Small factories that assemble chargers, remote controls and similar goods still drive most of their screws by hand. Operators tire, and screws are missed, stripped or left proud. These factories need a desktop automatic screw fastening machine: one person loads work, and the machine takes loose screws from bulk, drives them and reports any that went wrong. It must never wait for the operator, so one workpiece is changed while another is being fastened.

The maker is a specialist in bench automation who sells through dealers. Each customer brings their own fixtures and moves them often. The dealer's fitter repairs the machine on the customer's bench and cannot send it back.

It stands indoors in a dry workshop, among dropped screws and dust. One button must stop all motion. Releasing that button must start nothing, and the lifted tool must not fall.

The maker's trade is sheet metal and machining. It keeps no moulds or press tools. Its deburring tumbler takes nothing longer than 300 mm, so longer parts are finished by hand.

| Need | Target or limit |
|---|---|
| Machines a year | 300 |
| Work area at each of two stations | 140 × 160 mm, all in reach |
| Height of work with fixture | 80 mm |
| Load at each station | 10 kg |
| Tool the lift can carry | 5 kg |
| Screws | M3 pan head, cross recess, 6 to 12 mm long; bits with 4 mm shank |
| Tightening torque | 0.4 to 1.2 N m |
| Time per screw, anywhere | 5 s at most |
| Repeatability at the bit | 0.1 mm |
| Space, moving parts included, mains plug not | 800 wide × 850 deep × 950 mm high |
| Mass | 100 kg at most |
| Mains | 220 V by IEC C13 cord, 750 W at most |
| Air | 0.4 to 0.6 MPa by 6 mm tube |
| Service | every electrical terminal in the open, all leads connected |

---

**What the work asks**

The 5 s limit sets the speeds. The longest cycle fetches a screw at the middle of the machine, carries it to the outer edge of a station, drives 12 mm of M3 thread (24 turns) and returns. At 800 mm/s across, 250 mm/s in lift and 1,000 rpm, I count 0.6 s of crossing, 1.1 s of lifting, 1.4 s of driving and about 0.4 s of ramps. That makes 3.5 s, which leaves room for suction and settling.

The heaviest thing to accelerate is a loaded table: 10 kg plus about 2 kg of its own. The largest downward force is a crash of the lift, which can push 600 N.

**Two tables under a fixed beam**

A gantry travelling over fixed tables would move about 19 kg of beam and head instead of 12 kg, and would sweep toward the operator's hands. I keep the beam still and move the tables instead. Each runs 300 mm, from just behind the console until its front edge has passed the bit. The bit works 60 mm behind the rear edge of a parked table, so one table can be reloaded while the other is in use.

The screw presenter stands between the tables. The head then crosses only from the middle to the working side. The tables are 160 × 180 mm with their outer edges 245 mm from the middle, so 500 mm of cross travel covers them whole. M5 threads on a 23 × 30 mm grid take customers' fixtures.

**Belts across, a screw for the lift**

A ball screw of 10 mm lead would have to turn at 4,800 rpm for 800 mm/s, too fast for a stepper with useful torque. A 3 mm pitch belt on a 24-tooth pulley moves 72 mm a turn, so 667 rpm is enough. All three belt axes share one drive:

- 80 N continuous needs 80 × 0.0115 = 0.92 N m, and the 150 N peak needs 1.7 N m. The closed-loop NEMA 23 motor is rated at 1.9 N m, which falls as it speeds up, so the peak is for low speed.
- 80 N gives a 12 kg table 6.7 m/s².
- The belt is set to 90 N a strand. With the peak drive force it loads the pulley with up to 2 × 90 + 150 = 330 N, about 19 mm from the motor's flange. That is too much for the motor's own front bearing, so a bracket with a 688 bearing carries the shaft's end.

For the lift, a belt on the same pulley would need 600 × 0.0115 = 6.9 N m. A 12 × 10 ball screw needs 600 × 0.010 / 2π = 0.95 N m, or about 1.06 N m with losses, which a 1.2 N m motor gives only at low speed. Its 1 N m power-off brake holds about 630 N, far above the weight of a 5 kg tool and the slide.

**Stopping without brakes on the belts**

Without power, the tables and the carriage coast on toward their ends of travel. After a press of the stop button the drives therefore brake them first, and a delayed contact in the safety relay cuts the power 0.5 s later. At 80 N a loaded table stands after about 0.8 / 6.7 = 0.12 s; even 12 × 0.8 / 0.5 = 19 N would stop it in time.

When the mains fail, they still coast. At 0.8 m/s a 12 kg table holds 3.8 J. A polyurethane buffer of 250 N/mm absorbs that in 5.5 mm with about 1.4 kN. Each belt axis has one at each end, placed so that rubber meets before metal.

**A stiff bridge**

The beam is a 106 × 108 mm hollow extrusion in 6063, with 6 mm walls and an 8 mm front that takes the rail threads. The extruder's die is the only special tool. The face is milled to leave shoulders that align the two rails. In the middle, 600 N bends it about 0.01 mm over 604 mm; the twist from the head's overhang comes on top.

The uprights are milled from 6061, 28.5 mm thick. At peak acceleration each takes 75 N sideways and gives 75 × 344³ / (12 × 69,000 × 249,000) = 0.015 mm. Cables climb in a channel in each.

**A head that feels the screw**

A rigidly held bit would have to follow the screw exactly. Instead the screwdriver floats 12 mm on its own small rail, pressed down by two springs with 22 to 42 N. The suction nozzle floats another 8 mm with 9 to 15 N, so it rests on the work while the bit goes on.

Three signals judge each screw: the vacuum switch says that it was picked up, the screwdriver that its torque was reached, and a distance sensor that the driver came down far enough. The nozzle's 5.7 mm seat fits an M3 pan head; other heads need another nozzle.

**Covers that the tables reach round**

Dropped screws must not reach belts and rails. Bellows would use up travel and trap screws in their folds. Each belt drive therefore has a plain fixed cover, and its saddle or carriage reaches round the edges. Under the skirts of the table covers, guard strips leave only a narrow slot.

**Sheet, plate and billet**

At 300 a year without press tools, the shell is 2 mm steel sheet and the covers 1.5 mm, laser cut, bent and powder coated. Deck and side frames are laser-cut 6061 plate with drilled holes. Beds, carriages and bearing blocks are milled. Panels that hands touch and that are too long for the tumbler are drawn with a 0.3 mm edge break, to be brushed on by hand. The pan, its side rails and the electrical plate, which the fitter handles, still lack it in the model.

**Electrics in a drawer**

Opening the machine from below would mean lifting all of it on the customer's bench. Instead the electrical plate and the rear door form one drawer. With six screws out it draws 360 mm. Leads from the front are tied to the deck and, 220 mm further forward, to the drawer. Pulled out, the drawer's tie stands 140 mm behind the deck's, so the same length of lead serves both positions.

The supplies give 350 + 108 + 60 = 518 W, or about 610 W from the mains at 85 % efficiency. The stop button works through a two-channel safety relay. This at once tells the control board to brake the axes and switch off the screwdriver. It also cuts the 24 V that holds the lift's brake open and feeds the presenter and the fan, which would otherwise run on. After 0.5 s it drops the contactor that feeds all four axes and the screwdriver. Only a separate reset button re-arms it.

Seven leads and tubes cross to the head in a cable chain, each in its own lane. Its 52 mm bend radius is eight times the thickest lead.

**Building it**

Deck, side frames, table drives and uprights come first, then the floor pan. The housing is lowered over the uprights, and sliding side rails are drawn out to meet it. Saddles, covers, tables and presenter follow, then beam, lift, head and cable chain. The drawer is wired in the open behind the machine and slides in last. A hatch in the pan opens on the console and the table motors, with the machine stood on two bearers.

**Check against the brief**

- Work area: met, 160 × 180 mm for 140 × 160.
- Work height: met. The nozzle clears the table by 100 mm, or 88 mm with a 12 mm screw hanging, against 80 mm.
- Table load and 5 kg tool: met on rated force and brake (the tool's 49 N against 250 N and 630 N); the motors' torque at full speed and the guides' life to be tested.
- Torque: met by the screwdriver, 0.3 to 1.6 N m for 0.4 to 1.2; the bit's hold in the recess at 1.2 N m is to be tested.
- Screws: met for M3 pan heads and 4 mm bits; suction on the 12 mm length, and how proud a head the distance sensor still passes, to be tested.
- Time per screw: 3.5 s by calculation, to be tested.
- Repeatability: to be tested. One encoder count is 72 / 4,000 = 0.018 mm, but belt stretch comes on top.
- Space: met as drawn, about 725 × 765 × 850 mm of 800 × 850 × 950. The base is 670 mm wide; chain and hose swing past it at the ends of travel. Whether the screens and light curtains fit inside the limit too must still be checked.
- Mass: estimated at 75 kg from machines of this kind, to be weighed. The parts' volumes and listed weights add up to nearer 85 kg, still inside the limit of 100 kg.
- Mains: met by calculation, about 610 of 750 W. Air: met, by regulator and 6 mm tube, up to 0.6 MPa; the ejector's suction at 0.4 MPa is to be tested.
- Dust: open. The guides have wipers, but the base's air inlets need filters.
- Stop: met by calculation while the control board works, open if it fails. Releasing the button starts nothing without a reset. The lift's brake closes at once and holds the tool, the screwdriver is switched off, the belt axes are braked in about 0.12 s, and the presenter and the fan lose their 24 V. The stopping time is to be measured.
- Service: met for everything in the drawer; missed for the console, the front ports and the table motors, which are reached only from below, for the cross motor, whose plugs stay inside the beam, and for the earth studs of shell and pan, which the open drawer does not bare. The console must hinge open with its leads on, and the table motors' plugs face that opening, so that nobody lifts 85 kg. The cross motor needs tails that let its plugs out at the beam's rear. Both studs must move to the rear opening.
- Yearly number: no part needs a mould or press tool.

Some weak spots are still open. Each table runs on a single rail, so off-centre loads twist its two blocks, whose moments must be worked out. Over the presenter only the controller limits the lift's stroke; it needs a limit switch there too. After a stop the control board has to brake the belt axes: if it fails, they can run on under power for 0.5 s and then coast, with only the buffers to catch them. For the same 0.5 s the screwdriver can keep turning, and the lift's motor, with 1.2 N m at low speed, can push against its 1 N m brake. The belt motors need brakes as well, so that the relay can cut all power at once.

Another must go too. Nothing but distance guards hands from the head: it needs fixed screens, and light curtains that stop the machine when a hand reaches past a parked table or follows a moving one. Where they fit depends on the stopping time, still to be measured.

I have put none of these changes into the model below yet. Screens, curtains, console, belt brakes, limit switch, inlet filters, the missing edge breaks, earth studs, the table motors' plugs and the cross motor's tails hold up its release.

design.py (build123d, millimetres) builds the pieces and their assembly, and ends with product, the parts list, where each made piece names the folder of its shop programs. Its other words: bodies: what moves as one, the first standing still; joins: how the copies of a body hold; joints: a tree, each at 0 in the pose drawn; stops: copies that meet at the end of a range; loops: pins that close a linkage; couples: gears, screws, belts and cables; springs: their two ends; cables: drawn only; order: each copy with the way it comes from, and how far; show: about six seconds of the product at work; yearly: how many are made in a year; spec: the ratings, loads, sizes and flows of such a product; drives: what moves each axis; tools: tool points with their payload; unit: two parts of one bought reducer or screw. Part 1 of 5:

FILE: design.py
"""Desktop screw-fastening robot: two belt-driven tables, a belt-driven gantry and a ball-screw head with a vacuum screwdriver."""

import math
from types import SimpleNamespace as Sizes

from build123d import *


RIGHT, LEFT, BACK, FRONT, UP, DOWN = (1, 0, 0), (-1, 0, 0), (0, 1, 0), (0, -1, 0), (0, 0, 1), (0, 0, -1)
CUT = Mode.SUBTRACT
SIDES = (-1, 1)

# Metric screws
PITCH = {3: 0.5, 4: 0.7, 5: 0.8, 6: 1.0, 8: 1.25}
CLEARANCE = {3: 3.4, 4: 4.5, 5: 5.5, 6: 6.6, 8: 9.0}
COUNTERBORE = {3: (6, 3.4), 4: (8, 4.4), 5: (9, 5.4), 6: (11, 6.5)}
CLINCH = {3: Sizes(hole=4.2, d=6.3, h=1.5), 4: Sizes(hole=5.4, d=7.9, h=2)}  # self-clinching nuts give sheet its threads
LEAD_IN, TIGHT, EASY = 0.4, -0.02, 0.02  # under- and oversize reamers for bought dowels and bearings
BEARING_PRESS = -0.012  # N7
PANEL_T, COVER_T = 2, 1.5  # steel sheet, bent to an inner radius of one thickness
EDGE_BREAK = 0.3  # on the cut edges of panels that are too long to be tumbled

# Travels
X_TRAVEL, Y_TRAVEL, Z_TRAVEL = 500, 300, 100
CUSHION_TRAVEL, NOZZLE_TRAVEL = 12, 8

# Base
BASE_W, BASE_D = 670, 720
FOOT_H, LIP_TOP, BASE_TOP, SLOPE = 15, 46, 150, 34
KNEE_Y = -BASE_D / 2 + (BASE_TOP - LIP_TOP) / math.tan(math.radians(SLOPE))
SHELL_X = BASE_W / 2 - PANEL_T
SHELL_PROFILE = [(BASE_D / 2, FOOT_H), (BASE_D / 2, BASE_TOP), (KNEE_Y, BASE_TOP), (-BASE_D / 2, LIP_TOP), (-BASE_D / 2, FOOT_H)]
CONSOLE = Location(Plane((0, KNEE_Y, BASE_TOP), x_dir=RIGHT, z_dir=Vector(UP).rotate(Axis.X, SLOPE)))
SCREEN_W, SCREEN_H, SCREEN_AT = 211, 157, (0, -81, 0)
SCREEN_CUT = (192, 138)
DISPLAY = ((-82, 82), (-37, 54))
CONTROL_X, CONTROL_ROW, START_ROW, INNER_BUTTON_X, CONTROL_HOLE = 277, -40, -135, 222, 22.3
BUTTONS = [(s * x, y, 0) for s in SIDES for x, y in ((INNER_BUTTON_X, CONTROL_ROW), (CONTROL_X, START_ROW))]
LAMP_AT, STOP_AT = (-CONTROL_X, CONTROL_ROW, 0), (CONTROL_X, CONTROL_ROW, 0)
PORT_X, PORT_Y, PORT_Z = (109, 233), -350, 32
DATA_SOCKETS = [(x, PORT_Y, PORT_Z) for x in (134, 175)]
SOCKET_PITCH, BUTTON_DEPTH, TAB_L = 30, 30, 7
SOCKET_SCREWS = [(x + s * SOCKET_PITCH / 2, y, z) for x, y, z in DATA_SOCKETS for s in SIDES]
POWER_AT = (211, PORT_Y, PORT_Z)
PORT_SCREWS = [(x, PORT_Y + 12) for x in (112, 230)]
TOP_SCREWS = [(s * 268, 342) for s in SIDES]

# Frame and pan
PAN_TOP, PAN_X, PAN_Y = FOOT_H + PANEL_T, SHELL_X - 2, (PORT_Y, 356)
DECK_X, DECK_Y, DECK_Z = 332, (-195, 350), (110, 122)
FRAME_X, FRAME_T, FRAME_NOSE = 301.5, 15, -305
FRAME_SCREW_Y, PAN_SCREW_Y, FOOT_Y = (-175, 0, 160, 338), (-160, 20, 200), (-290, -80, 320)
SIDE_RAIL_L, SIDE_RAIL_Y, SIDE_RAIL_FOOT, SIDE_RAIL_TOP, SIDE_RAIL_PLAY = 660, 15, 22, 42, 1.5  # the rails slide out to meet the side panels
SIDE_RAILS = [Pos(s * SHELL_X, SIDE_RAIL_Y, 0) * Rot(0, 0, 90 - 90 * s) for s in SIDES]
SIDE_SCREWS, SIDE_RAIL_SCREWS = [(0, y, 30) for y in (-315, -105, 105, 315)], [(-13, y, PAN_TOP) for y in (-255, 0, 255)]
CABLE_WINDOW = ((252, 293), (250, 296))
HATCH_X, HATCH_Y, LAP = 265, (-314, -112), 16  # way in to the console and the Y motors, with the machine stood on two bearers
HATCH_SCREWS = [(x, y + s * LAP / 2) for x in (-240, 0, 240) for s, y in zip(SIDES, HATCH_Y)]

# Rear door, the front of the drawer that carries the electrics
REAR_Y = BASE_D / 2
DOOR_X, DOOR_Y, DOOR_TOP = 296, REAR_Y + COVER_T, DECK_Z[0]
DOOR_SCREWS = [(s * x, REAR_Y, z) for s in SIDES for x, z in ((DOOR_X + LAP / 2, 35), (DOOR_X + LAP / 2, DOOR_TOP + LAP / 2), (100, DOOR_TOP + LAP / 2))]
FAN_AT, FAN_PITCH = (-170, REAR_Y, 76), 50
FAN_SCREWS = [(FAN_AT[0] + a * FAN_PITCH / 2, REAR_Y, FAN_AT[2] + b * FAN_PITCH / 2) for a in SIDES for b in SIDES]
INLET_AT, INLET_CUT, INLET_PITCH = (100, DOOR_Y, 72), (27.5, 47.5), 40  # IEC 60320 C14
INLET_SCREWS = [(INLET_AT[0] + s * INLET_PITCH / 2, DOOR_Y, INLET_AT[2]) for s in SIDES]
BREAKER_AT, BUSH_HOLE = (150, DOOR_Y, 72), 12.2
REGULATOR_AT, AIR_HOLE_AT, GROMMET_HOLE = (255, DOOR_Y, 85), (205, DOOR_Y, 85), 16
REGULATOR_SCREWS = [(REGULATOR_AT[0] + s * 19, DOOR_Y, REGULATOR_AT[2] + 20) for s in SIDES]
RELAY_AT, RELAY_SIZE, RELAY_RAIL_L, RELAY_RAIL_PITCH = (-30, REAR_Y, 77), (22.5, 99, 114.5), 60, 48  # the safety relay lies flat, on an upright rail
RELAY_SCREWS = [(RELAY_AT[0], REAR_Y, RELAY_AT[2] + s * RELAY_RAIL_PITCH / 2) for s in SIDES]

# Electrical plate: a drawer on two skids, between the side frames and under four pins
PLATE_X, PLATE_Y, PLATE_Z, STANDOFF_H = FRAME_X - FRAME_T / 2 - 1, (-85, REAR_Y), 25, 10
PLATE_TOP, PLATE_FLANGE_X, PLATE_FLANGE_TOP, SKID_NOSE = PLATE_Z + PANEL_T, 285, 44, 16
PLATE_SCREWS = [(x, REAR_Y, 36) for x in (-255, -85, 85, 225)]
DRAWER_PINS, DRAWER_PIN_OUT = [(y, PLATE_TOP + 4) for y in (-60, 290)], 6
DRIVES = [(x, -10) for x in (-195, -65, 65, 195)]  # Y1, X, Z, Y2
DRIVE_SIZE, DRIVE_SCREWS = (118, 75, 34), [(s * 55, 0) for s in SIDES]
MOTOR_SUPPLY = Sizes(at=(-170, 125), size=(215, 115, 30), screw=4, holes=[(a * 75, b * 25) for a in SIDES for b in SIDES], ends=9)
LOGIC_SUPPLY = Sizes(at=(42, 125), size=(129, 97, 30), screw=3, holes=[(a * 52.5, b * 38.5) for a in SIDES for b in SIDES], ends=7)
DRIVER_SUPPLY = Sizes(at=(190, 125), size=(80, 55, 48), screw=3, holes=[(a * 25, 0) for a in SIDES], ends=5)
BRAKE_CHOPPER = Sizes(at=(-40, 218), size=(76, 56, 28), screw=3, holes=[(a * 20, 0) for a in SIDES], ends=2)
DIN_AT, DIN_L, DIN_PITCH, DIN_H = (125, 250), 150, 134, 7.5  # EN 60715, 35 x 7.5
DIN_SCREWS = [(s * DIN_PITCH / 2, 0) for s in SIDES]
DIN_X, DIN_DEPTH, DIN_STEP = {"Earth block": 85, "Contactor": 123, "Terminal block": 163}, 82, 48
POLE_PITCH, POLES = 7, {"48 V": -2, "30 V": -1, "mirror": 1, "coil": 2}  # the contactor's terminals
VACUUM_AT, VACUUM_SCREWS, VACUUM_PORTS = (255, 130), [(0, -55), (0, 55)], (16, 31)
BOARD_AT, BOARD_SIZE, BOARD_T = (-185, 262), (180, 110), 1.6
BOARD_SCREWS = [(x, s * y) for x, y in ((-85, 50), (2, 40), (85, 50)) for s in SIDES]
BOARD_END_PLUGS = {"supply": -30, "brake": -14, "fan": -2, "safety": 12, "lamp": 27}  # their pins stand in a row along y
BOARD_PLUGS = {
    **{name: (-66 + 21 * k, -48) for k, name in enumerate(("Y1 drive", "X drive", "Z drive", "Y2 drive", "screen", "data", "driver"))},
    **{name: (-68 + 15 * k, 48) for k, name in enumerate(("Y1 home", "Y2 home", "X home", "Z home", "depth"))},
    **{name: (12 + 20 * k, 48) for k, name in enumerate(("left keys", "right keys", "presenter", "vacuum"))},
    **{name: (82, y) for name, y in BOARD_END_PLUGS.items()},
}

# Earth points: origin on the face that takes the terminal, whose lead leaves toward -x
EARTHS = {name: Location(Plane(at, x_dir=-Vector(lead), z_dir=face)) for name, at, face, lead in (
    ("Rear door", (45, REAR_Y, 56), FRONT, RIGHT), ("Shell", (70, REAR_Y - PANEL_T, 137), FRONT, DOWN), ("Deck", (113, 322, DECK_Z[0]), DOWN, LEFT),
    ("Electrical plate", (35, 186, PLATE_TOP), UP, RIGHT), ("Pan", (25, -98, PAN_TOP), UP, RIGHT))}

# Profile rails
RAIL_15 = Sizes(w=15, h=15, waist=11, pitch=60, screw=4, head=7.5, sink=5.3, top=28, gap=4.3, block_w=34, block_l=61.4, steel_l=39.4, holes=(26, 26), deep=5)
MINI_15 = Sizes(w=15, h=10, waist=12.6, pitch=40, screw=3, head=6, sink=4.5, top=16, gap=4, block_w=32, block_l=42.1, steel_l=26.7, holes=(20, 25), deep=4)
MINI_12 = Sizes(w=12, h=8, waist=10, pitch=25, screw=3, head=6, sink=4.5, top=13, gap=3, block_w=27, block_l=34.7, steel_l=21.7, holes=(15, 20), deep=3.5)
SHOULDER_W, SHOULDER_H = 3, 1.5

# Belt drive of X and both Y axes: x from the pulley to the idler, z up from the bed
BED_T = 8
MOTOR_S, MOTOR_PITCH, MOTOR_PILOT, MOTOR_FLANGE, SHAFT_D, SHAFT_FLAT = 56.4, 47.14, 38.1, 5, 8, 3.5  # NEMA 23
MOTOR_HOLES = [(a * MOTOR_PITCH / 2, b * MOTOR_PITCH / 2, 0) for a in SIDES for b in SIDES]
BELT_MOTOR = Sizes(ends=(76, 96), shaft=35, flat=(3, 18))  # ends: of stator, brake and encoder
LIFT_MOTOR = Sizes(ends=(56, 83, 100), shaft=21, flat=(6, 21))
PLUG_X, PLUG_SET, PLUG_L, ANGLED_LEAD, ROTOR_IN = MOTOR_S / 2 + 5, 10, 12, (12, 10, -5), 30
BELT_PITCH, BELT_W, BELT_BACK, TOOTH_H, BELT_Z = 3, 15, 1.25, 1.08, 3.35  # HTD 3M
PULLEY_TEETH, PULLEY_R, PULLEY_Z, HUB_L, HUB_SCREW_Z, FLANGE_T, FLANGE_D, PULLEY_L = 24, 11.08, -6, 7.5, 3.75, 1.2, 26, 26.2
IDLER_Z, IDLER_L, IDLER_SEAT = PULLEY_Z + HUB_L, PULLEY_L - HUB_L, 5.85
BEARING_688, BEARING_626, BEARING_708 = (8, 10.6, 16, 5), (6, 10.2, 19, 6), (8, 12.5, 22, 7)
STEADY_X, STEADY_W, STEADY_Z, STEADY_SCREWS = (-29.5, -14), 26, (21, 27), [(-24.5, s * 7) for s in SIDES]  # the bracket whose bearing carries the shaft's end
SLIDE_X, SLIDE_T, TENSION_ROOM, TENSION_Z, TENSION_PLAY = (14, 29), 5, 33, 7.5, 3
TONGUE_L, TONGUE_W, TONGUE_T, PIN_SPIGOT = 14, 16, 7, 2
LOCK_SCREWS = [(sum(SLIDE_X) / 2, s * 12.5) for s in SIDES]
CLAMP_L, CLAMP_T, JAW_T, CLAMP_Z, JAW_HEEL = 36, 10, 5, (1, RAIL_15.top), 3
JAW_SCREWS = [(s * 13.5, 21.5) for s in SIDES]
CLAMP_SCREWS, CLAMP_AT = [(x, 5.5, RAIL_15.top) for x in (-2, 8)], {"Y belt": 54, "X belt": 291}
END_BLOCK_T, BUFFER_D, BUFFER_H, BUFFER_Z = 12, 15, 15, 36  # a buffer takes 4 J in 6 mm, before metal meets metal
SENSOR_SCREWS, SENSOR_BASE, SENSOR_LEAD = [(s * 8.5, 0, 0) for s in SIDES], 3, 5.5
FLAG_W, FLAG_SCREWS = 20, [(10, -3, 0), (18, -3, 0)]

# Y station: origin on the bed's top, under the centre line of the cover
STATION_X, BED_Z = 165, DECK_Z[1] + BED_T
STATIONS = [Pos(s * STATION_X, 0, BED_Z) for s in SIDES]
BED_X, BED_Y = (-42, 60), (-195, 348)
BED_SCREWS = [(x, y) for x in (-34, 52) for y in (-108, 100, 315)]
BED_DOWELS = [(-34, -140), (-34, 280)]
Y_RAIL_L, Y_SPAN = 500, 450
Y_RAIL = Location(Plane((-8, 78, 0), x_dir=BACK, z_dir=UP))
Y_BELT = Location(Plane((28, -150, 0), x_dir=BACK, z_dir=UP))
Y_CLAMP = Y_BELT * Pos(CLAMP_AT["Y belt"], 0, 0)
Y_ENDS = (-186, Y_BELT.position.Y + Y_SPAN + TENSION_ROOM + END_BLOCK_T / 2)
Y_COVER_W, Y_COVER_TOP, Y_SKIRT = 90, 47, 14
Y_COVER_Y = (Y_ENDS[0] - END_BLOCK_T / 2 - COVER_T, Y_ENDS[1] + END_BLOCK_T / 2 + COVER_T)
SLOT_Y, END_BLOCK_W, END_SCREW_X = (Y_COVER_Y[0] + 0.5, Y_COVER_Y[1] - 0.5), 80, 20
GUARD_Z = (143, BED_Z + RAIL_15.top - 1)  # between guard strip and skirt a slot of 6 is left for the saddle
COVER_FRONT_SCREWS, COVER_TOP_X = [(s * 16, 34) for s in SIDES], 34
TABLE_Y, TABLE_W, TABLE_D, TABLE_T, TABLE_Z = -95, 160, 180, 8, 49
TABLE_GRID = [(23 * (i - 3), 30 * (j - 2.5)) for i in range(7) for j in range(6)]
TABLE_SCREWS, TABLE_DOWELS = [(a * 56, b * 30) for a in SIDES for b in SIDES], [(56, s * 60) for s in SIDES]
KNOBS, FIXTURE_DOWELS = [(-56, -14), (-56, 64)], [(-11.5, s * 60) for s in SIDES]
SADDLE_W, SADDLE_Y, SADDLE_GAP, CARRIAGE_T, CARRIAGE_SEAT = 128, (-68, 88), 96, 15, 5.6
SADDLE, TABLE = Pos(0, TABLE_Y, RAIL_15.top), Pos(0, TABLE_Y, TABLE_Z)
Y_BLOCKS = [Pos(0, TABLE_Y + s * 35 - Y_RAIL.position.Y, 0) * Y_RAIL for s in SIDES]
Y_SENSOR = Location(Plane((-34, -18.5, 0), x_dir=BACK, z_dir=UP))
Y_FLAG = Location(Plane((Y_SENSOR.position.X, Y_SENSOR.position.Y, RAIL_15.top), x_dir=RIGHT, z_dir=DOWN))
NEST_T, NEST_SCREWS, PAD_T = 4, [(-23, -45), (-23, 45)], 3
FIXTURE_X, FIXTURE_Y, FIXTURE_H, FIXTURE_EAR = (-43, 3), (-80, 90), 55, 5

# Screw presenter on its stand
BIT_Y = 55
STAND_W, STAND_Y, STAND_Z, STAND_T = 164, (36, 250), 161, 8
POSTS = [(s * 72, y) for s in SIDES for y in (51, 235)]
PRESENTER_W, PRESENTER_D, PRESENTER_H, PRESENTER_STEP, PICKUP = 120, 200, 160, (83, 83), 13
PRESENTER = Pos(0, BIT_Y - PICKUP, STAND_Z + STAND_T)
PRESENTER_SCREWS = [(s * 45, y) for s in SIDES for y in (25, 175)]
PRESENTER_HOLE = (0, 275, BASE_TOP)

# Uprights: origin on the deck, at the inner front corner of the right one
UPRIGHT_X, UPRIGHT_Y, UPRIGHT_W, UPRIGHT_D, UPRIGHT_H = 302, 180, 30, 145, 344
UPRIGHTS = [Pos(s * UPRIGHT_X, UPRIGHT_Y, DECK_Z[1]) for s in SIDES]
CHANNEL_X, CHANNEL_Y = 21.5, (80, 106)
UPRIGHT_TOP_BOLTS, UPRIGHT_FOOT_BOLTS = [(17, y) for y in (57, 72, 114, 129)], [(17, y) for y in (18, 57, 114, 129)]
UPRIGHT_DOWELS, UPRIGHT_FOOT_DOWELS, DIAMOND_SHANK = [(7.5, 64.5)], [(7.5, y) for y in (37.5, 121.5)], 3  # the second at the foot is a diamond pin
UPRIGHT_FRONT_SCREWS, UPRIGHT_SIDE_SCREWS = [(16, 0, z) for z in (75, 333)], [(0, 35, 333), (0, 132, 180)]

# Beam: origin in the middle of the face that carries the rails
BEAM_L, BEAM_D, BEAM_H, BEAM_WALL = 660, 106, 108, 6
BEAM = Pos(0, UPRIGHT_Y + UPRIGHT_D - BEAM_D, DECK_Z[1] + UPRIGHT_H + BEAM_H / 2)
X_RAIL_L, X_SPAN, X_RAIL_Z = 638, 585, 36
X_RAILS = [Location(Plane((0, 0, s * X_RAIL_Z), x_dir=RIGHT, z_dir=FRONT)) for s in SIDES]
X_BLOCKS = [rail * Pos(s * 31, 0, 0) for rail in X_RAILS for s in SIDES]
X_BELT = Location(Plane((-300, 0, 0), x_dir=RIGHT, z_dir=FRONT))
X_CLAMP = X_BELT * Pos(CLAMP_AT["X belt"], 0, 0)
X_COVER_W, X_COVER_H, X_COVER_Y, X_COVER_RETURN = 664, 110, -47, 11
X_COVER_SCREWS = [(317, s * 39.5) for s in SIDES]
X_END_HEAD, X_BUFFER_SEAT, X_END_LEG, X_END_SCREWS = 311, 316.5, 320, [(324.5, s * 32) for s in SIDES]
END_COVER_SCREWS = [(y, s * z) for y, z in ((-37, 18), (102, 50)) for s in SIDES]
X_CARRIAGE_W, X_CARRIAGE_H, X_ARM_W, X_ARM_Y, X_ARM_Z = 100, 107, 80, -50, (-69, 73)  # the lower arm stays off the uprights with a buffer squeezed
X_ARM_SCREWS, X_ARM_DOWELS = [(s * 34, z) for s in SIDES for z in (-63, 65)], [(0, -63), (0, 65)]
LID_TOP = BEAM_H / 2 + COVER_T
LID_SCREWS = [(x, y) for x in (-290, 0, 215) for y in (18, 90)]
MOTOR_WAY_END, MOTOR_LID_SCREWS = -205, [(x, BEAM_D, s * 38) for x in (-315, -210) for s in SIDES]
X_SENSOR = Pos(X_TRAVEL / 2, 13, LID_TOP)
X_FLAG_SCREWS = [(s * 5, -39, X_ARM_Z[1]) for s in SIDES]
CHAIN_W, CHAIN_ROOM, CHAIN_H, CHAIN_WALL, CHAIN_FOOT, CHAIN_Y, SEPARATOR_T = 58, 50, 21, 3, 11, 54, 1.5
LEADS = {"motor": 6.5, "encoder": 6, "brake": 4, "driver": 5, "suction": 4, "home": 3, "depth": 3}  # each has its own lane in the chain, from the front
LANE_PLAY = (CHAIN_ROOM + SEPARATOR_T - sum(LEADS.values())) / len(LEADS) - SEPARATOR_T
LANE_EDGES = [sum(list(LEADS.values())[:k]) + k * (LANE_PLAY + SEPARATOR_T) - (CHAIN_ROOM + SEPARATOR_T) / 2 for k in range(len(LEADS) + 1)]
LANES = {name: (near + far) / 2 for name, near, far in zip(LEADS, LANE_EDGES, LANE_EDGES[1:])}
LINK_PITCH, LINK_PIN, LINK_TURN, LINK_PLAY, CHAIN_BEND = 27, 6, 30, 1, -178
LOWER_LINKS, BEND_HINGES, UPPER_LINKS, ROLLING_LINKS = 15, 180 // LINK_TURN, 5, 15
LINKS = LOWER_LINKS + BEND_HINGES - 1 + UPPER_LINKS
FIRST_ROLLING = LINKS - ROLLING_LINKS
CHAIN_RISE = LINK_PITCH / math.tan(math.radians(LINK_TURN / 2))
BRACKET_SCREWS = [(-LINK_PITCH / 2, s * 8) for s in SIDES]
CHAIN_SCREWS = [[(CHAIN_BEND + links * LINK_PITCH - x, CHAIN_Y + y) for x, y in BRACKET_SCREWS] for links in (LOWER_LINKS, UPPER_LINKS)]
CHAIN_HOLE, CHAIN_HOLE_R = ((266, 294), (CHAIN_Y - CHAIN_W / 2, CHAIN_Y + CHAIN_W / 2)), 4

# Z unit: origin on the back plate's front face, at the foot of its rail
Z_PLATE_T, Z_PLATE_FOOT, Z_COVER_W, Z_COVER_Y, Z_COVER_Z = 10, -3, 90, -61, (8, 340)
Z_UNIT = Pos(0, BEAM.position.Y + X_ARM_Y - Z_PLATE_T, 400)
Z_INNER, Z_TOP = Z_COVER_W / 2 - COVER_T, Z_COVER_Z[1] - COVER_T
WINDOW_W, WINDOW_TOP = 70, 58
Z_COVER_SCREW_Z = (25, 120, 240, 330)
Z_RAIL_L, Z_RAIL_X = 200, -24
Z_RAIL = Location(Plane((Z_RAIL_X, 0, Z_RAIL_L / 2), x_dir=UP, z_dir=FRONT))
Z_BLOCKS = [Z_RAIL * Pos(x, 0, 0) for x in (24, 76)]
SCREW_X, SCREW_Y, SCREW_D, SCREW_LEAD = 14, -29, 12, 10  # ball screw
SCREW_AXIS = Pos(SCREW_X, SCREW_Y, 0)
FOOT_BLOCK_Z, BEARING_BLOCK_Z, MOUNT_Z, BEARING_LIP, CAP_T = (0, 9), (159, 175.8), (213, 223), 3, 4
SUPPORT_W, SUPPORT_Y, RING_T = 36, -45, 5
BEARING_Z = BEARING_BLOCK_Z[0] + BEARING_LIP
CAP_Z, SPACER_L, LOCK_NUT_H, SCREW_END = BEARING_Z + 2 * BEARING_708[3], 5, 6, (188, 200)
COUPLING_Z, COUPLING_L = 189, 25
CAP_SCREWS = [(SCREW_X + a * 11.5, SCREW_Y + b * 11.5) for a in SIDES for b in SIDES]
SUPPORT_SCREWS = [[(SCREW_X + s * x, 0, sum(z) / 2) for s in SIDES] for x, z in ((13, FOOT_BLOCK_Z), (13, BEARING_BLOCK_Z), (16, MOUNT_Z))]
SUPPORT_DOWELS = [[(SCREW_X + s * 5.5, 0, sum(z) / 2) for s in SIDES] for z in (FOOT_BLOCK_Z, BEARING_BLOCK_Z)]
NUT_Z, NUT_D, NUT_L, NUT_FLANGE = 126, 24, 26, 10
NUT_HOLES = [(16 * math.cos(math.radians(a)), 16 * math.sin(math.radians(a))) for a in range(45, 360, 90)]
Z_MOTOR = Location(Plane((SCREW_X, SCREW_Y, MOUNT_Z[1]), x_dir=LEFT, z_dir=DOWN))
Z_CARRIAGE_Z, Z_BLOCK_SINK, SLIDE_Y, SLIDE_W = (103, 199), 4.3, (-57, -47), 68
SLIDE_SCREWS, SLIDE_DOWELS = [(Z_RAIL_X, 110), (Z_RAIL_X, 150), (Z_RAIL_X, 190), (27, 146)], [(Z_RAIL_X, 124), (Z_RAIL_X, 176)]
Z_SENSOR = Location(Plane((-36, 0, 214), x_dir=UP, z_dir=FRONT))
Z_FLAG = Pos(Z_SENSOR.position.X, -21, Z_CARRIAGE_Z[1])
CHAIN_ARM_T, HOOD_Y = 8, 150
CHAIN_ARM_TOP = BEAM.position.Z + LID_TOP + CHAIN_RISE - Z_UNIT.position.Z
CHAIN_ARM_Z = CHAIN_ARM_TOP - CHAIN_ARM_T / 2
CHAIN_ARM_SCREWS, HOOD_SCREW_Y = [(s * 14, 0, CHAIN_ARM_Z) for s in SIDES], (40, 80)
SENSOR_SOCKETS = {"home": (0, 24, CHAIN_ARM_TOP), "depth": (36, 24, CHAIN_ARM_TOP)}
DEPTH_LEAD_HOLE, GLAND_AT, HOSE_D = (38, 0, 202), (0, 50, Z_COVER_Z[1]), 22
LEAD_CLIP = Location(Plane((SLIDE_W / 2, -51, 185), x_dir=FRONT, z_dir=RIGHT))  # on the slide's edge: the loop of the depth sensor's lead hangs from it
CLIP_W, CLIP_T = 6, 0.4
CLIP_EYE = (5, 0, LEADS["depth"] / 2 + CLIP_T)

# Head: origin on the bit's axis, on top of the shelf
HEAD_IN_Z = Pos(0, BIT_Y - Z_UNIT.position.Y, -11)
HEAD = Z_UNIT * HEAD_IN_Z
HEAD_BACK = SLIDE_Y[0] - HEAD_IN_Z.position.Y
FLOAT_RAIL_L, FLOAT_FACE, FLOAT_FOOT = 104, HEAD_BACK - MINI_12.top, -50
FLOAT_RAIL = Location(Plane((0, HEAD_BACK, FLOAT_FOOT + FLOAT_RAIL_L / 2), x_dir=UP, z_dir=FRONT))
DRIVER_BLOCK, NOZZLE_BLOCK = FLOAT_RAIL * Pos(21, 0, 0), FLOAT_RAIL * Pos(-33, 0, 0)
STRADDLE_W, STRADDLE_H = MINI_12.block_w + 0.1, 1.5  # driver plate and nozzle bracket are centred by the flanks of their blocks
SHELF_W, SHELF_T, SHELF_FRONT, DRIVER_SEAT = 70, 10, -28, 3
DRIVER_PLATE_T, DRIVER_PLATE_SHOULDER, BRACKET_T, BRACKET_W = 9, 10, 7, 32
DRIVER_PLATE_Y = FLOAT_FACE - DRIVER_PLATE_T / 2
SHELF_DOWELS, SHELF_SCREWS, CUSHION_PILLARS = ([(s * x, DRIVER_PLATE_Y) for s in SIDES] for x in (12, 20, 29))
NOZZLE_PILLARS, PILLAR_D, PILLAR_HOLE, PILLAR_STUD = [(s * 8, 18) for s in SIDES], 5, 5.3, 8
BRIDGE_Z, BRIDGE_FRONT = (55, 63), FLOAT_FACE - DRIVER_PLATE_T - 1  # 6 under the window's edge, so that the buffer ring is met first
BRIDGE_SCREWS = [(s * 14, sum(BRIDGE_Z) / 2) for s in SIDES]
DRIVER_D, DRIVER_L, BOOT_L, DRIVER_CLAMP_W, DRIVER_CLAMP_T = 31, 167, 26, 60, 12
DRIVER_CLAMP_SCREWS, PINCH_AT = [(s * 23, 12) for s in SIDES], (-21, DRIVER_CLAMP_T / 2)
BRACKET_FOOT, BODY_SCREWS = (-55, -47), [(0, s * 7.5) for s in SIDES]
BODY_TURN = Rot(0, 0, -45)  # the port looks to the front right, and its tube passes in front of the presenter
BODY_L, PORT_AT, NOZZLE_L, BIT_Z = 32, (7, 0, -16.5), 15, (-100, -20)
CUSHION_SPRING = Sizes(wire=0.9, outer=8, coils=22, free=58, fitted=BRIDGE_Z[0] - DRIVER_PLATE_SHOULDER)  # the pair gives 22 to 42 N
NOZZLE_SPRING = Sizes(wire=0.6, outer=7.2, coils=12, free=49, fitted=-SHELF_T - BRACKET_FOOT[1])  # the pair gives 9 to 15 N
DEPTH_X, DEPTH_Z, DEPTH_T, DEPTH_SINK = (17, 51), (-34, -15), 28, 4  # at the foot of the stroke it stays above the presenter's step
DEPTH_SCREWS, DEPTH_LEAD, DEPTH_BOOT_L = [(22, -22), (46, -28)], (44, 42), 16


def on(frame, points):
    """Points of a frame, in the coordinates that the frame stands in."""
    return [tuple((frame * Pos(*p)).position) for p in points]


def level(points, z):
    return [(p[0], p[1], z) for p in points]


def upright(points, y):
    return [(p[0], y, p[-1]) for p in points]


def facing(point, way):
    return Location(Plane(point, z_dir=way))


def rail_holes(rail, length):
    count = int((length - rail.pitch / 4) // rail.pitch) + 1
    return [((k - (count - 1) / 2) * rail.pitch, 0, 0) for k in range(count)]


def block_holes(rail, blocks=(Pos(),)):
    return [p for block in blocks for p in on(block, [(a * rail.holes[0] / 2, b * rail.holes[1] / 2, rail.top) for a in SIDES for b in SIDES])]


def on_uprights(points, z):
    return [(s * (UPRIGHT_X + x), UPRIGHT_Y + y, DECK_Z[1] + z) for s in SIDES for x, y in points]


# Features. Each works on the part that is being built.

PLANES = {"x": Plane.YZ, "y": Plane.XZ, "z": Plane.XY}


def prism(axis, corners, span, r=0.0, mode=Mode.ADD):
    """An outline extruded along an axis; a corner's third number is its own radius."""
    plane = PLANES[axis].offset(-span[1] if axis == "y" else span[0])
    with BuildSketch() as outline:
        Polygon(*[c[:2] for c in corners], align=None)
        for c in corners:
            if radius := (c[2] if len(c) > 2 else r):
                fillet(outline.vertices().sort_by_distance((*c[:2], 0))[0], radius)
    extrude(plane * outline.sketch, amount=span[1] - span[0], dir=plane.z_dir, mode=mode)


def slab(x, y, z, r=0.0, axis="z", mode=Mode.ADD):
    """A block between limits, its edges along one axis rounded."""
    (u, v), span = {"x": ((y, z), x), "y": ((x, z), y), "z": ((x, y), z)}[axis]
    prism(axis, [(u[0], v[0]), (u[1], v[0]), (u[1], v[1]), (u[0], v[1])], span, r, mode)


def about(size, middle=0.0):
    return (middle - size / 2, middle + size / 2)


def widened(spans, by):
    return [(low - by, high + by) for low, high in spans]


def bent(axis, line, span, t):
    """Sheet whose outer face follows a line that turns left at each corner."""
    points = [Vector(*p) for p in line]
    normals = [(b - a).normalized().rotate(Axis.Z, 90) for a, b in zip(points, points[1:])]
    shifts = [normals[0], *((m + n) / (1 + m.dot(n)) for m, n in zip(normals, normals[1:])), normals[-1]]
    ends = (0, len(points) - 1)
    outer = [(p.X, p.Y, 0 if k in ends else 2 * t) for k, p in enumerate(points)]
    inner = [(*tuple(p + s * t)[:2], 0 if k in ends else t) for k, (p, s) in enumerate(zip(points, shifts))]
    prism(axis, outer + inner[::-1], span)


def break_edges(panel, t, size):
    """Chamfers outline and openings on both faces of a sheet. Bend reliefs stay square, and so do round holes, which take clinch nuts and screw heads."""
    if size:
        skins = [face for face in panel.faces() if face.area > t * face.outer_wire().length / 2]
        cuts = {edge: face for face in panel.faces() if face not in skins and face.area > 6 * t**2 for edge in face.edges() if not edge.is_closed}
        chamfer([edge for skin in skins for edge in skin.edges() if edge in cuts and skin.normal_at(edge @ 0.5).dot(cuts[edge].normal_at(edge @ 0.5)) < 0.5], size)


def rods(points, way, d, length, mode=Mode.ADD):
    with Locations(*[facing(p, way) for p in points]):
        Cylinder(d / 2, length, align=(Align.CENTER, Align.CENTER, Align.MIN), mode=mode)


def holes(points, face, d, depth):
    """Holes that start in a face which looks along `face`."""
    rods(points, -Vector(face), d, depth, CUT)


def sink(points, face, d, mouth):
    with Locations(*[facing(p, -Vector(face)) for p in points]):
        Cone(mouth / 2, d / 2, (mouth - d) / 2, align=(Align.CENTER, Align.CENTER, Align.MIN), mode=CUT)


def tapped(points, face, m, depth):
    """Blind threads; the drill goes three pitches deeper."""
    holes(points, face, m, depth)
    holes(points, face, m - PITCH[m], depth + 3 * PITCH[m])


def counterbored(points, face, m, through, depth=None):
    holes(points, face, CLEARANCE[m], through)
    holes(points, face, COUNTERBORE[m][0], depth or COUNTERBORE[m][1])


def countersunk(points, face, m, through):
    holes(points, face, CLEARANCE[m], through)
    sink(points, face, CLEARANCE[m], 2.24 * m)


def reamed(points, face, d, depth):
    holes(points, face, d, depth)
    sink(points, face, d, d + 2 * LEAD_IN)


def slots(axis, points, length, width, span, turn=0):
    plane = PLANES[axis].offset(-span[1] if axis == "y" else span[0])
    with BuildSketch() as pattern:
        with Locations(*points):
            SlotOverall(length, width, rotation=turn)
    extrude(plane * pattern.sketch, amount=span[1] - span[0], mode=CUT)


def located(axis, points, face, d, span, turn):
    """Takes two dowels: a reamed hole for the first, a short slot toward it for the second."""
    reamed(points[:1], face, d + EASY, span[1] - span[0])
    slots(axis, [points[1][:2] if axis == "z" else points[1][::2]], d + 2, d + EASY, span, turn)


def turned(profile, mode=Mode.ADD):
    """A profile of (radius, z) turned about z."""
    with BuildSketch(Plane.XZ) as section:
        Polygon(*profile, align=None)
    revolve(section.sketch, axis=Axis.Z, mode=mode)


def hexagon(flats, span, mode=Mode.ADD):
    with BuildSketch(Plane.XY.offset(span[0])) as section:
        RegularPolygon(flats / 2, 6, major_radius=False)
    extrude(section.sketch, amount=span[1] - span[0], mode=mode)


def belt_seats(frame, span, way):
    """What a bed needs for a belt drive: the motor's pilot, the threads for motor, bracket and tension slide, and the slot that guides the slide."""
    holes(on(frame, [(0, 0, 0)]), way, MOTOR_PILOT + 0.1, BED_T)
    holes(on(frame, MOTOR_HOLES + level(STEADY_SCREWS + on(Pos(span, 0), LOCK_SCREWS), 0)), way, 4, BED_T)
    with BuildSketch() as guide:
        with Locations((span + TONGUE_L / 2, 0)):
            SlotCenterToCenter(TONGUE_L + 2 * TENSION_PLAY, TONGUE_W + 0.2)
    extrude(frame * guide.sketch, amount=-BED_T, mode=CUT)


def earth_hole(name, through):
    rods([EARTHS[name].position], -EARTHS[name].z_axis.direction, 4, through, CUT)


def sensor_seat(frame, way, through):
    holes(on(frame, SENSOR_SCREWS), way, 3, through)
    holes(on(frame, [(0, 0, 0)]), way, SENSOR_LEAD, through)


# Base

def make_shell(edge=EDGE_BREAK):
    inside = BASE_TOP - PANEL_T
    with BuildPart() as shell:
        bent("x", SHELL_PROFILE, about(2 * SHELL_X), PANEL_T)
        with BuildSketch(Plane(CONSOLE)):
            with Locations(SCREEN_AT):
                RectangleRounded(*SCREEN_CUT, 1)
            with Locations(*BUTTONS, LAMP_AT, STOP_AT):
                Circle(CONTROL_HOLE / 2)
            with Locations((sum(PORT_X) / 2, -(BASE_TOP - LIP_TOP) / math.sin(math.radians(SLOPE)))):
                Rectangle(PORT_X[1] - PORT_X[0], 6)
        extrude(amount=-2 * PANEL_T, mode=CUT)
        slab(PORT_X, (-BASE_D / 2, -BASE_D / 2 + 2 * PANEL_T), (FOOT_H, LIP_TOP), mode=CUT)
        for s in SIDES:
            slab(about(Y_COVER_W, s * STATION_X), SLOT_Y, (inside, BASE_TOP), 1, mode=CUT)
            slab(sorted((s * (UPRIGHT_X - 1), s * BASE_W)), (UPRIGHT_Y - 1, UPRIGHT_Y + UPRIGHT_D + 1), (inside, BASE_TOP), 1, mode=CUT)
        holes(level(POSTS, BASE_TOP), UP, 10, PANEL_T)
        holes([PRESENTER_HOLE], UP, BUSH_HOLE, PANEL_T)
        holes(level(TOP_SCREWS, BASE_TOP), UP, 5.5, PANEL_T)
        # the rear wall
        slab(about(2 * DOOR_X), (REAR_Y - PANEL_T, REAR_Y), (0, DOOR_TOP), 4, "y", CUT)
        holes(DOOR_SCREWS, BACK, CLINCH[4].hole, PANEL_T)
        earth_hole("Shell", PANEL_T)
        holes([(s * STATION_X + Y_BELT.position.X, REAR_Y, BED_Z + TENSION_Z) for s in SIDES], BACK, 5, PANEL_T)  # for the key that tensions the belts
        break_edges(shell, PANEL_T, edge)
    return shell.part


def make_side_panel(edge=EDGE_BREAK):
    with BuildPart() as panel:
        prism("x", [(*p, 0 if p[1] == FOOT_H else 2 * PANEL_T) for p in SHELL_PROFILE], about(PANEL_T))
        slots("x", [(y, 72) for y in range(-140, -20, 10)], 44, 4, about(PANEL_T), 90)  # air inlet
        holes(on(Pos(PANEL_T / 2, SIDE_RAIL_Y), SIDE_SCREWS), RIGHT, 5, PANEL_T)
        break_edges(panel, PANEL_T, edge)
    return panel.part


def make_guard_strip(edge=EDGE_BREAK):  # stands up from the shell under each skirt of a Y cover: it keeps fingers and dropped screws out
    with BuildPart() as strip:
        slab(about(PANEL_T), (SLOT_Y[0] + 1.5, SLOT_Y[1] - 1.5), GUARD_Z, 1, "x")
        break_edges(strip, PANEL_T, edge)
    return strip.part


PAN_RAIL_SCREWS = [p for rail in SIDE_RAILS for p in on(rail, SIDE_RAIL_SCREWS)]


def make_pan():
    with BuildPart() as pan:
        slab(about(2 * PAN_X), PAN_Y, (FOOT_H, PAN_TOP), 2)
        holes([(s * FRAME_X, y, PAN_TOP) for s in SIDES for y in FOOT_Y], UP, 9.5, PANEL_T)
        holes([(s * FRAME_X, y, PAN_TOP) for s in SIDES for y in PAN_SCREW_Y], UP, 6, PANEL_T)
        slots("z", [p[:2] for p in PAN_RAIL_SCREWS], 4.8 + 2 * SIDE_RAIL_PLAY, 4.8, (FOOT_H, PAN_TOP))
        holes(level(PORT_SCREWS, PAN_TOP), UP, CLINCH[3].hole, PANEL_T)
        slab(about(2 * HATCH_X), HATCH_Y, (FOOT_H, PAN_TOP), 10, mode=CUT)
        holes(level(HATCH_SCREWS, PAN_TOP), UP, CLINCH[4].hole, PANEL_T)
        earth_hole("Pan", PANEL_T)
    return pan.part


def make_side_rail():
    with BuildPart() as rail:
        bent("y", [(-SIDE_RAIL_FOOT, PAN_TOP), (0, PAN_TOP), (0, SIDE_RAIL_TOP)], about(SIDE_RAIL_L), PANEL_T)
        holes(SIDE_SCREWS, RIGHT, CLINCH[4].hole, PANEL_T)
        holes(SIDE_RAIL_SCREWS, DOWN, CLINCH[4].hole, PANEL_T)
    return rail.part


def make_hatch(edge=EDGE_BREAK):
    with BuildPart() as hatch:
        slab(about(2 * (HATCH_X + LAP)), (HATCH_Y[0] - LAP, HATCH_Y[1] + LAP), (FOOT_H - COVER_T, FOOT_H), 6)
        holes(level(HATCH_SCREWS, FOOT_H), UP, 4.8, COVER_T)
        break_edges(hatch, COVER_T, edge)
    return hatch.part


def make_port_plate():
    with BuildPart() as plate:
        bent("x", [(PORT_Y, LIP_TOP), (PORT_Y, PAN_TOP), (PORT_Y + 18, PAN_TOP)], (PORT_X[0] - 6, PORT_X[1] + 6), COVER_T)
        for x, y, z in DATA_SOCKETS:
            slab(about(18.4, x), (y, y + COVER_T), about(12.4, z), 1, "y", CUT)
        holes(SOCKET_SCREWS, FRONT, CLEARANCE[3], COVER_T)
        holes([POWER_AT], FRONT, 16.2, COVER_T)
        holes(level(PORT_SCREWS, PAN_TOP), DOWN, 3.8, COVER_T)
    return plate.part


def make_rear_door(edge=EDGE_BREAK):
    sheet, low = (REAR_Y, DOOR_Y), FOOT_H - 2 * COVER_T
    with BuildPart() as door:
        bent("x", [(DOOR_Y - LAP, low), (DOOR_Y, low), (DOOR_Y, DOOR_TOP + LAP)], about(2 * (DOOR_X + LAP)), COVER_T)
        holes(DOOR_SCREWS + FAN_SCREWS + PLATE_SCREWS + RELAY_SCREWS, FRONT, 4.8, COVER_T)
        slab(about(INLET_CUT[0], INLET_AT[0]), sheet, about(INLET_CUT[1], INLET_AT[2]), 1, "y", CUT)
        holes(INLET_SCREWS, BACK, CLINCH[3].hole, COVER_T)
        holes(REGULATOR_SCREWS, BACK, CLINCH[4].hole, COVER_T)
        holes([BREAKER_AT], BACK, BUSH_HOLE, COVER_T)
        holes([AIR_HOLE_AT], BACK, GROMMET_HOLE, COVER_T)
        earth_hole("Rear door", COVER_T)
        for k in range(-4, 5):  # the fan's grille
            slots("y", [(FAN_AT[0] + 6 * k, FAN_AT[2])], round(2 * math.sqrt(28**2 - (6 * k) ** 2)), 4, sheet, 90)
        break_edges(door, COVER_T, edge)
    return door.part


PLATE_NUTS = [p for place, screws in [*((d, DRIVE_SCREWS) for d in DRIVES), (DIN_AT, DIN_SCREWS), (VACUUM_AT, VACUUM_SCREWS)] for p in on(Pos(*place, PLATE_Z), screws)]


def make_electrical_plate():
    front, rear = PLATE_Y
    with BuildPart() as plate:
        bent("y", [(PLATE_X, PAN_TOP), (PLATE_X, PLATE_TOP), (-PLATE_X, PLATE_TOP), (-PLATE_X, PAN_TOP)], (front + 6, rear - 6), PANEL_T)  # the skids
        prism("x", [(front + 6, PAN_TOP), (front + 6 + SKID_NOSE, PAN_TOP), (front + 6, PAN_TOP + 3)], about(2 * PLATE_X), mode=CUT)  # their noses
        bent("x", [(front + 20, PLATE_TOP), (front, PLATE_TOP), (front, PAN_TOP + 1)], about(2 * PLATE_FLANGE_X), PANEL_T)
        bent("x", [(rear - 20, PLATE_Z), (rear, PLATE_Z), (rear, PLATE_FLANGE_TOP)], about(2 * PLATE_FLANGE_X), PANEL_T)  # the door is screwed to this
        holes(PLATE_SCREWS, BACK, CLINCH[4].hole, PANEL_T)
        for supply in (MOTOR_SUPPLY, LOGIC_SUPPLY, DRIVER_SUPPLY, BRAKE_CHOPPER):
            holes(on(Pos(*supply.at, PLATE_TOP), supply.holes), UP, CLEARANCE[supply.screw], PANEL_T)
        holes(PLATE_NUTS, DOWN, CLINCH[4].hole, PANEL_T)
        earth_hole("Electrical plate", PANEL_T)
        holes(on(Pos(*BOARD_AT, PLATE_TOP), BOARD_SCREWS), UP, 4.2, PANEL_T)
    return plate.part


def make_control_board():
    with BuildPart() as board:
        slab(about(BOARD_SIZE[0]), about(BOARD_SIZE[1]), (0, BOARD_T))
        holes(level(BOARD_SCREWS, BOARD_T), UP, 3.2, BOARD_T)
    return board.part


DECK_DOWELS = [p for station in STATIONS for p in level(on(station, BED_DOWELS), DECK_Z[1])] + on_uprights(UPRIGHT_FOOT_DOWELS[:1], 0)
DIAMOND_PINS = on_uprights(UPRIGHT_FOOT_DOWELS[1:], 0)


def make_deck():
    top, t = DECK_Z[1], DECK_Z[1] - DECK_Z[0]
    with BuildPart() as deck:
        front, rear = DECK_Y
        prism("z", [(-DECK_X, front), (-112, front), (-112, front + 30, 10), (112, front + 30, 10), (112, front), (DECK_X, front), (DECK_X, rear), (-DECK_X, rear)], DECK_Z, 4)
        slab(about(176), (-130, 10), DECK_Z, 12, mode=CUT)
        slab(about(100), (85, 305), DECK_Z, 12, mode=CUT)
        for s, station in zip(SIDES, STATIONS):
            motor = (station * Y_BELT).position
            slab(about(72, motor.X), (motor.Y - 32, motor.Y + 35), DECK_Z, 7, mode=CUT)
            slab(sorted(s * x for x in CABLE_WINDOW[0]), CABLE_WINDOW[1], DECK_Z, 8, mode=CUT)
            holes(level(on(station, BED_SCREWS), top), UP, 5, t)
            holes(level(on(station * Y_SENSOR, [(0, 0, 0)]), top), UP, 9, t)
        counterbored([(s * FRAME_X, y, top) for s in SIDES for y in FRAME_SCREW_Y], UP, 6, t)
        holes(level(POSTS, top), UP, CLEARANCE[6], t)
        holes(level(TOP_SCREWS, top), UP, 4, t)
        holes(on_uprights(UPRIGHT_FOOT_BOLTS, 0), UP, CLEARANCE[8], t)
        reamed(DECK_DOWELS, UP, 5 + TIGHT, t)
        reamed(DIAMOND_PINS, UP, DIAMOND_SHANK + TIGHT, t)
        earth_hole("Deck", t)
    return deck.part


def make_side_frame():
    with BuildPart() as frame:
        prism("x", [(FRAME_NOSE, PAN_TOP), (DECK_Y[1], PAN_TOP), (DECK_Y[1], DECK_Z[0]), (DECK_Y[0], DECK_Z[0]), (FRAME_NOSE, PAN_TOP + 35)], about(FRAME_T))
        for y in ((-150, -20), (25, 145)):
            slab(about(FRAME_T), y, (45, 92), 12, "x", CUT)
        tapped([(0, y, DECK_Z[0]) for y in FRAME_SCREW_Y], UP, 6, 16.5)
        tapped([(0, y, PAN_TOP) for y in PAN_SCREW_Y], DOWN, 5, 15.5)
        tapped([(0, y, PAN_TOP) for y in FOOT_Y], DOWN, 8, 20)
        reamed([(FRAME_T / 2, y, z) for y, z in DRAWER_PINS], RIGHT, 6 + TIGHT, FRAME_T)
    return frame.part


POST_H, POST_STUD, POST_RELIEF, POST_THREAD = BASE_TOP - PANEL_T - DECK_Z[1], 31, 2.5, 15


def make_stand_post():  # carries the shell's top and the presenter
    with BuildPart() as post:
        turned([(0, 0), (7.5, 0), (8, 0.5), (8, POST_H - 0.5), (7.5, POST_H), (3, POST_H), (3, POST_H + POST_RELIEF), (4, POST_H + POST_RELIEF), (4, POST_H + POST_STUD - 1), (3, POST_H + POST_STUD), (0, POST_H + POST_STUD)])
        tapped([(0, 0, 0)], DOWN, 6, POST_THREAD)
    return post.part


def make_stand_plate():
    with BuildPart() as plate:
        slab(about(STAND_W), STAND_Y, (0, STAND_T), 3)
        slots("z", POSTS, 15, CLEARANCE[8], (0, STAND_T), 90)  # to set the pick-up point under the bit
        holes(level(on(PRESENTER, PRESENTER_SCREWS), STAND_T), UP, 6, STAND_T)
    return plate.part


# Belt drive

def make_pulley_bracket():
    """Its bearing finds its place on the shaft before the screws are tightened and the belt is tensioned."""
    (heel, toe), (low, top), half = STEADY_X, STEADY_Z, STEADY_W / 2
    with BuildPart() as bracket:
        prism("z", [(heel, -half, 1), (11, -half, 10), (11, half, 10), (heel, half, 1)], (0, top))
        slab((toe, 11), about(STEADY_W), (0, low), mode=CUT)
        reamed([(0, 0, top)], UP, BEARING_688[2] + BEARING_PRESS, BEARING_688[3])
        holes([(0, 0, top)], UP, 13.5, top - low)
        counterbored(level(STEADY_SCREWS, top), UP, 4, top)
    return bracket.part


def make_tension_slide():
    with BuildPart() as slide:
        with BuildSketch():  # the tongue runs in the bed's slot
            with Locations((TONGUE_L / 2, 0)):
                SlotCenterToCenter(TONGUE_L, TONGUE_W)
        extrude(amount=-TONGUE_T)
        slab(SLIDE_X, about(36), (0, SLIDE_T), 2)
        slab(SLIDE_X, about(11), (SLIDE_T, 12.5))
        slots("z", LOCK_SCREWS, CLEARANCE[4] + 2 * TENSION_PLAY, CLEARANCE[4], (0, SLIDE_T))
        countersunk([(0, 0, -TONGUE_T)], DOWN, 5, TONGUE_T)
        holes([(0, 0, 0)], UP, BEARING_688[0] + 0.05, PIN_SPIGOT + 0.5)
        holes([(SLIDE_X[1], 0, TENSION_Z)], RIGHT, 4, SLIDE_X[1] - SLIDE_X[0])
    return slide.part


PIN_TOP = IDLER_SEAT + 2 * BEARING_688[3] - 0.15


def make_idler_pin():
    """An M5 screw through it clamps bearings, collar and slide together."""
    r, bore = BEARING_688[0] / 2, CLEARANCE[5] / 2
    with BuildPart() as pin:
        turned([(bore, -PIN_SPIGOT), (r - 0.4, -PIN_SPIGOT), (r, 0.4 - PIN_SPIGOT), (r, 0), (6.5, 0), (6.5, 4), (5.2, 4), (5.2, IDLER_SEAT), (r, IDLER_SEAT),
                (r, PIN_TOP - 0.4), (r - 0.4, PIN_TOP), (bore, PIN_TOP)])
    return pin.part


GROOVES = Sizes(count=13, w=2, deep=1.2)


def make_belt_clamp():
    with BuildPart() as clamp:
        slab(about(CLAMP_L), (PULLEY_R - CLAMP_T, PULLEY_R), CLAMP_Z)
        with Locations((0, PULLEY_R, sum(CLAMP_Z) / 2)):  # grooves for the belt's teeth
            with GridLocations(BELT_PITCH, 1, GROOVES.count, 1):
                Box(GROOVES.w, 2 * GROOVES.deep, CLAMP_Z[1], mode=CUT)
        holes(upright(JAW_SCREWS, PULLEY_R), BACK, CLEARANCE[3], CLAMP_T)
        tapped(CLAMP_SCREWS, UP, 4, 9)
    return clamp.part


def make_belt_jaw():
    """It rocks on its heel, so that the screws draw its other end on to the belt."""
    face = PULLEY_R + BELT_BACK
    with BuildPart() as jaw:
        slab(about(CLAMP_L), (PULLEY_R, face + JAW_T), CLAMP_Z, 2, "y")
        slab(about(CLAMP_L), (PULLEY_R, face), (CLAMP_Z[0], CLAMP_Z[1] - JAW_HEEL), mode=CUT)
        holes(upright(JAW_SCREWS, face), FRONT, 3, JAW_T)
    return jaw.part


def make_flag():
    with BuildPart() as flag:
        bent("y", [(-COVER_T / 2, 18), (-COVER_T / 2, 0), (23, 0)], about(FLAG_W), COVER_T)
        holes(FLAG_SCREWS, DOWN, CLEARANCE[3], COVER_T)
    return flag.part

# Y station

def make_y_bed():
    rail = Y_RAIL.position
    with BuildPart() as bed:
        slab(BED_X, BED_Y, (-BED_T, 0), 3)
        slab((rail.X - RAIL_15.w / 2 - SHOULDER_W, rail.X - RAIL_15.w / 2), about(Y_RAIL_L - 10, rail.Y), (0, SHOULDER_H))
        holes(on(Y_RAIL, rail_holes(RAIL_15, Y_RAIL_L)), UP, 4, BED_T)
        belt_seats(Y_BELT, Y_SPAN, UP)
        sensor_seat(Y_SENSOR, UP, BED_T)
        holes(level(BED_SCREWS, 0), UP, CLEARANCE[5], BED_T)
        countersunk([(s * END_SCREW_X, y, -BED_T) for s in SIDES for y in Y_ENDS], DOWN, 5, BED_T)
        located("z", level(BED_DOWELS, -BED_T), DOWN, 5, (-BED_T, 0), 90)
    return bed.part


def make_y_end_block():
    top, face = Y_COVER_TOP - COVER_T, -END_BLOCK_T / 2
    with BuildPart() as block:
        prism("x", [(face, 0), (-face, 0), (-face, top), (face + 2, top), (face, top - 2)], about(END_BLOCK_W))
        holes(upright(COVER_FRONT_SCREWS + [(0, BUFFER_Z)], face), FRONT, 4, END_BLOCK_T)
        counterbored([(Y_BELT.position.X, -face, TENSION_Z)], BACK, 4, END_BLOCK_T)
        tapped([(s * COVER_TOP_X, 1, top) for s in SIDES], UP, 4, 9)
        tapped([(s * END_SCREW_X, 0, 0) for s in SIDES], DOWN, 5, 10)
    return block.part


def make_y_cover(edge=EDGE_BREAK):
    half, top, (front, rear) = Y_COVER_W / 2, Y_COVER_TOP, Y_COVER_Y
    low = BASE_TOP - BED_Z + 0.5
    with BuildPart() as cover:
        bent("y", [(half, top - Y_SKIRT), (half, top), (-half, top), (-half, top - Y_SKIRT)], (front + 5, rear), COVER_T)
        bent("x", [(front + 20, top), (front, top), (front, low)], about(Y_COVER_W - 6), COVER_T)
        slab(about(Y_COVER_W), (front, front + COVER_T), (low, top - 4.5))
        holes(upright(COVER_FRONT_SCREWS, front), FRONT, 4.8, COVER_T)
        holes([(s * COVER_TOP_X, Y_ENDS[1] + 1, top) for s in SIDES], UP, 4.8, COVER_T)
        break_edges(cover, COVER_T, edge)
    return cover.part


SADDLE_BLOCK_HOLES = on(SADDLE.inverse(), block_holes(RAIL_15, Y_BLOCKS))
SADDLE_CLAMP_HOLES = on(SADDLE.inverse() * Y_CLAMP, CLAMP_SCREWS)
SADDLE_H = TABLE_Z - RAIL_15.top


def make_saddle():
    with BuildPart() as saddle:
        slab(about(SADDLE_W), SADDLE_Y, (0, SADDLE_H), 2)
        slab(about(SADDLE_GAP), SADDLE_Y, (CARRIAGE_T, SADDLE_H), mode=CUT)  # the cover passes through here
        for s in SIDES:  # and its skirts here
            slab(sorted((s * SADDLE_GAP / 2, s * (SADDLE_GAP / 2 - 7))), SADDLE_Y, (Y_COVER_TOP - Y_SKIRT - 1 - RAIL_15.top, CARRIAGE_T), mode=CUT)
        counterbored(level(SADDLE_BLOCK_HOLES + SADDLE_CLAMP_HOLES, CARRIAGE_T), UP, 4, CARRIAGE_T, CARRIAGE_T - CARRIAGE_SEAT)
        tapped(level(TABLE_SCREWS, SADDLE_H), UP, 5, 10)
        reamed(level(TABLE_DOWELS, SADDLE_H), UP, 5 + TIGHT, SADDLE_H)
        tapped(on(SADDLE.inverse() * Y_FLAG, FLAG_SCREWS), DOWN, 3, 6)
    return saddle.part


def make_table():
    with BuildPart() as table:
        slab(about(TABLE_W), about(TABLE_D), (0, TABLE_T), 2)
        holes(level(TABLE_GRID + KNOBS, TABLE_T), UP, 5, TABLE_T)
        countersunk(level(TABLE_SCREWS, TABLE_T), UP, 5, TABLE_T)
        located("z", level(TABLE_DOWELS, 0), DOWN, 5, (0, TABLE_T), 90)
        reamed(level(FIXTURE_DOWELS, TABLE_T), UP, 6 + TIGHT, TABLE_T)
    return table.part


def make_nest_plate():
    with BuildPart() as nest:
        prism("z", [(-53, -86), (22, -86), (22, -60), (12, -34), (24, 2), (9, 28), (24, 52), (24, 76), (-56, 76), (-50, 30), (-56, -5), (-50, -30), (-59, -60)], (0, NEST_T), 8)
        countersunk(level(NEST_SCREWS, NEST_T), UP, 5, NEST_T)
    return nest.part


def make_table_pad():
    with BuildPart() as pad:
        slab((16, TABLE_W / 2), about(TABLE_D - 4), (0, PAD_T), 3)
    return pad.part


NESTS = Sizes(count=6, pitch=27, w=13, deep=6)


def make_fixture():
    with BuildPart() as fixture:
        slab(FIXTURE_X, FIXTURE_Y, (0, FIXTURE_H))
        for x, y in KNOBS:
            prism("z", [(FIXTURE_X[0], y - 12), (FIXTURE_X[0], y + 12), (x - 9, y + 12, 6), (x - 9, y - 12, 6)], (0, FIXTURE_EAR))
            with BuildSketch():  # blends at the ear's root
                for s in SIDES:
                    with Locations((FIXTURE_X[0] - 3.5, y + s * 15.5)):
                        Rectangle(7, 7)
                    with Locations((FIXTURE_X[0] - 7, y + s * 19)):
                        Circle(7, mode=CUT)
            extrude(amount=FIXTURE_EAR)
        slab(about(19, sum(FIXTURE_X) / 2), FIXTURE_Y, (FIXTURE_H - 10, FIXTURE_H), mode=CUT)
        with Locations((sum(FIXTURE_X) / 2, sum(FIXTURE_Y) / 2, FIXTURE_H)):  # six nests for the work
            with GridLocations(1, NESTS.pitch, 1, NESTS.count):
                Box(FIXTURE_X[1] - FIXTURE_X[0], NESTS.w, 2 * NESTS.deep, mode=CUT)
        holes(level(KNOBS, 0), DOWN, CLEARANCE[5], FIXTURE_EAR)
        located("z", level(FIXTURE_DOWELS, 0), DOWN, 6, (0, 12), 90)
    return fixture.part
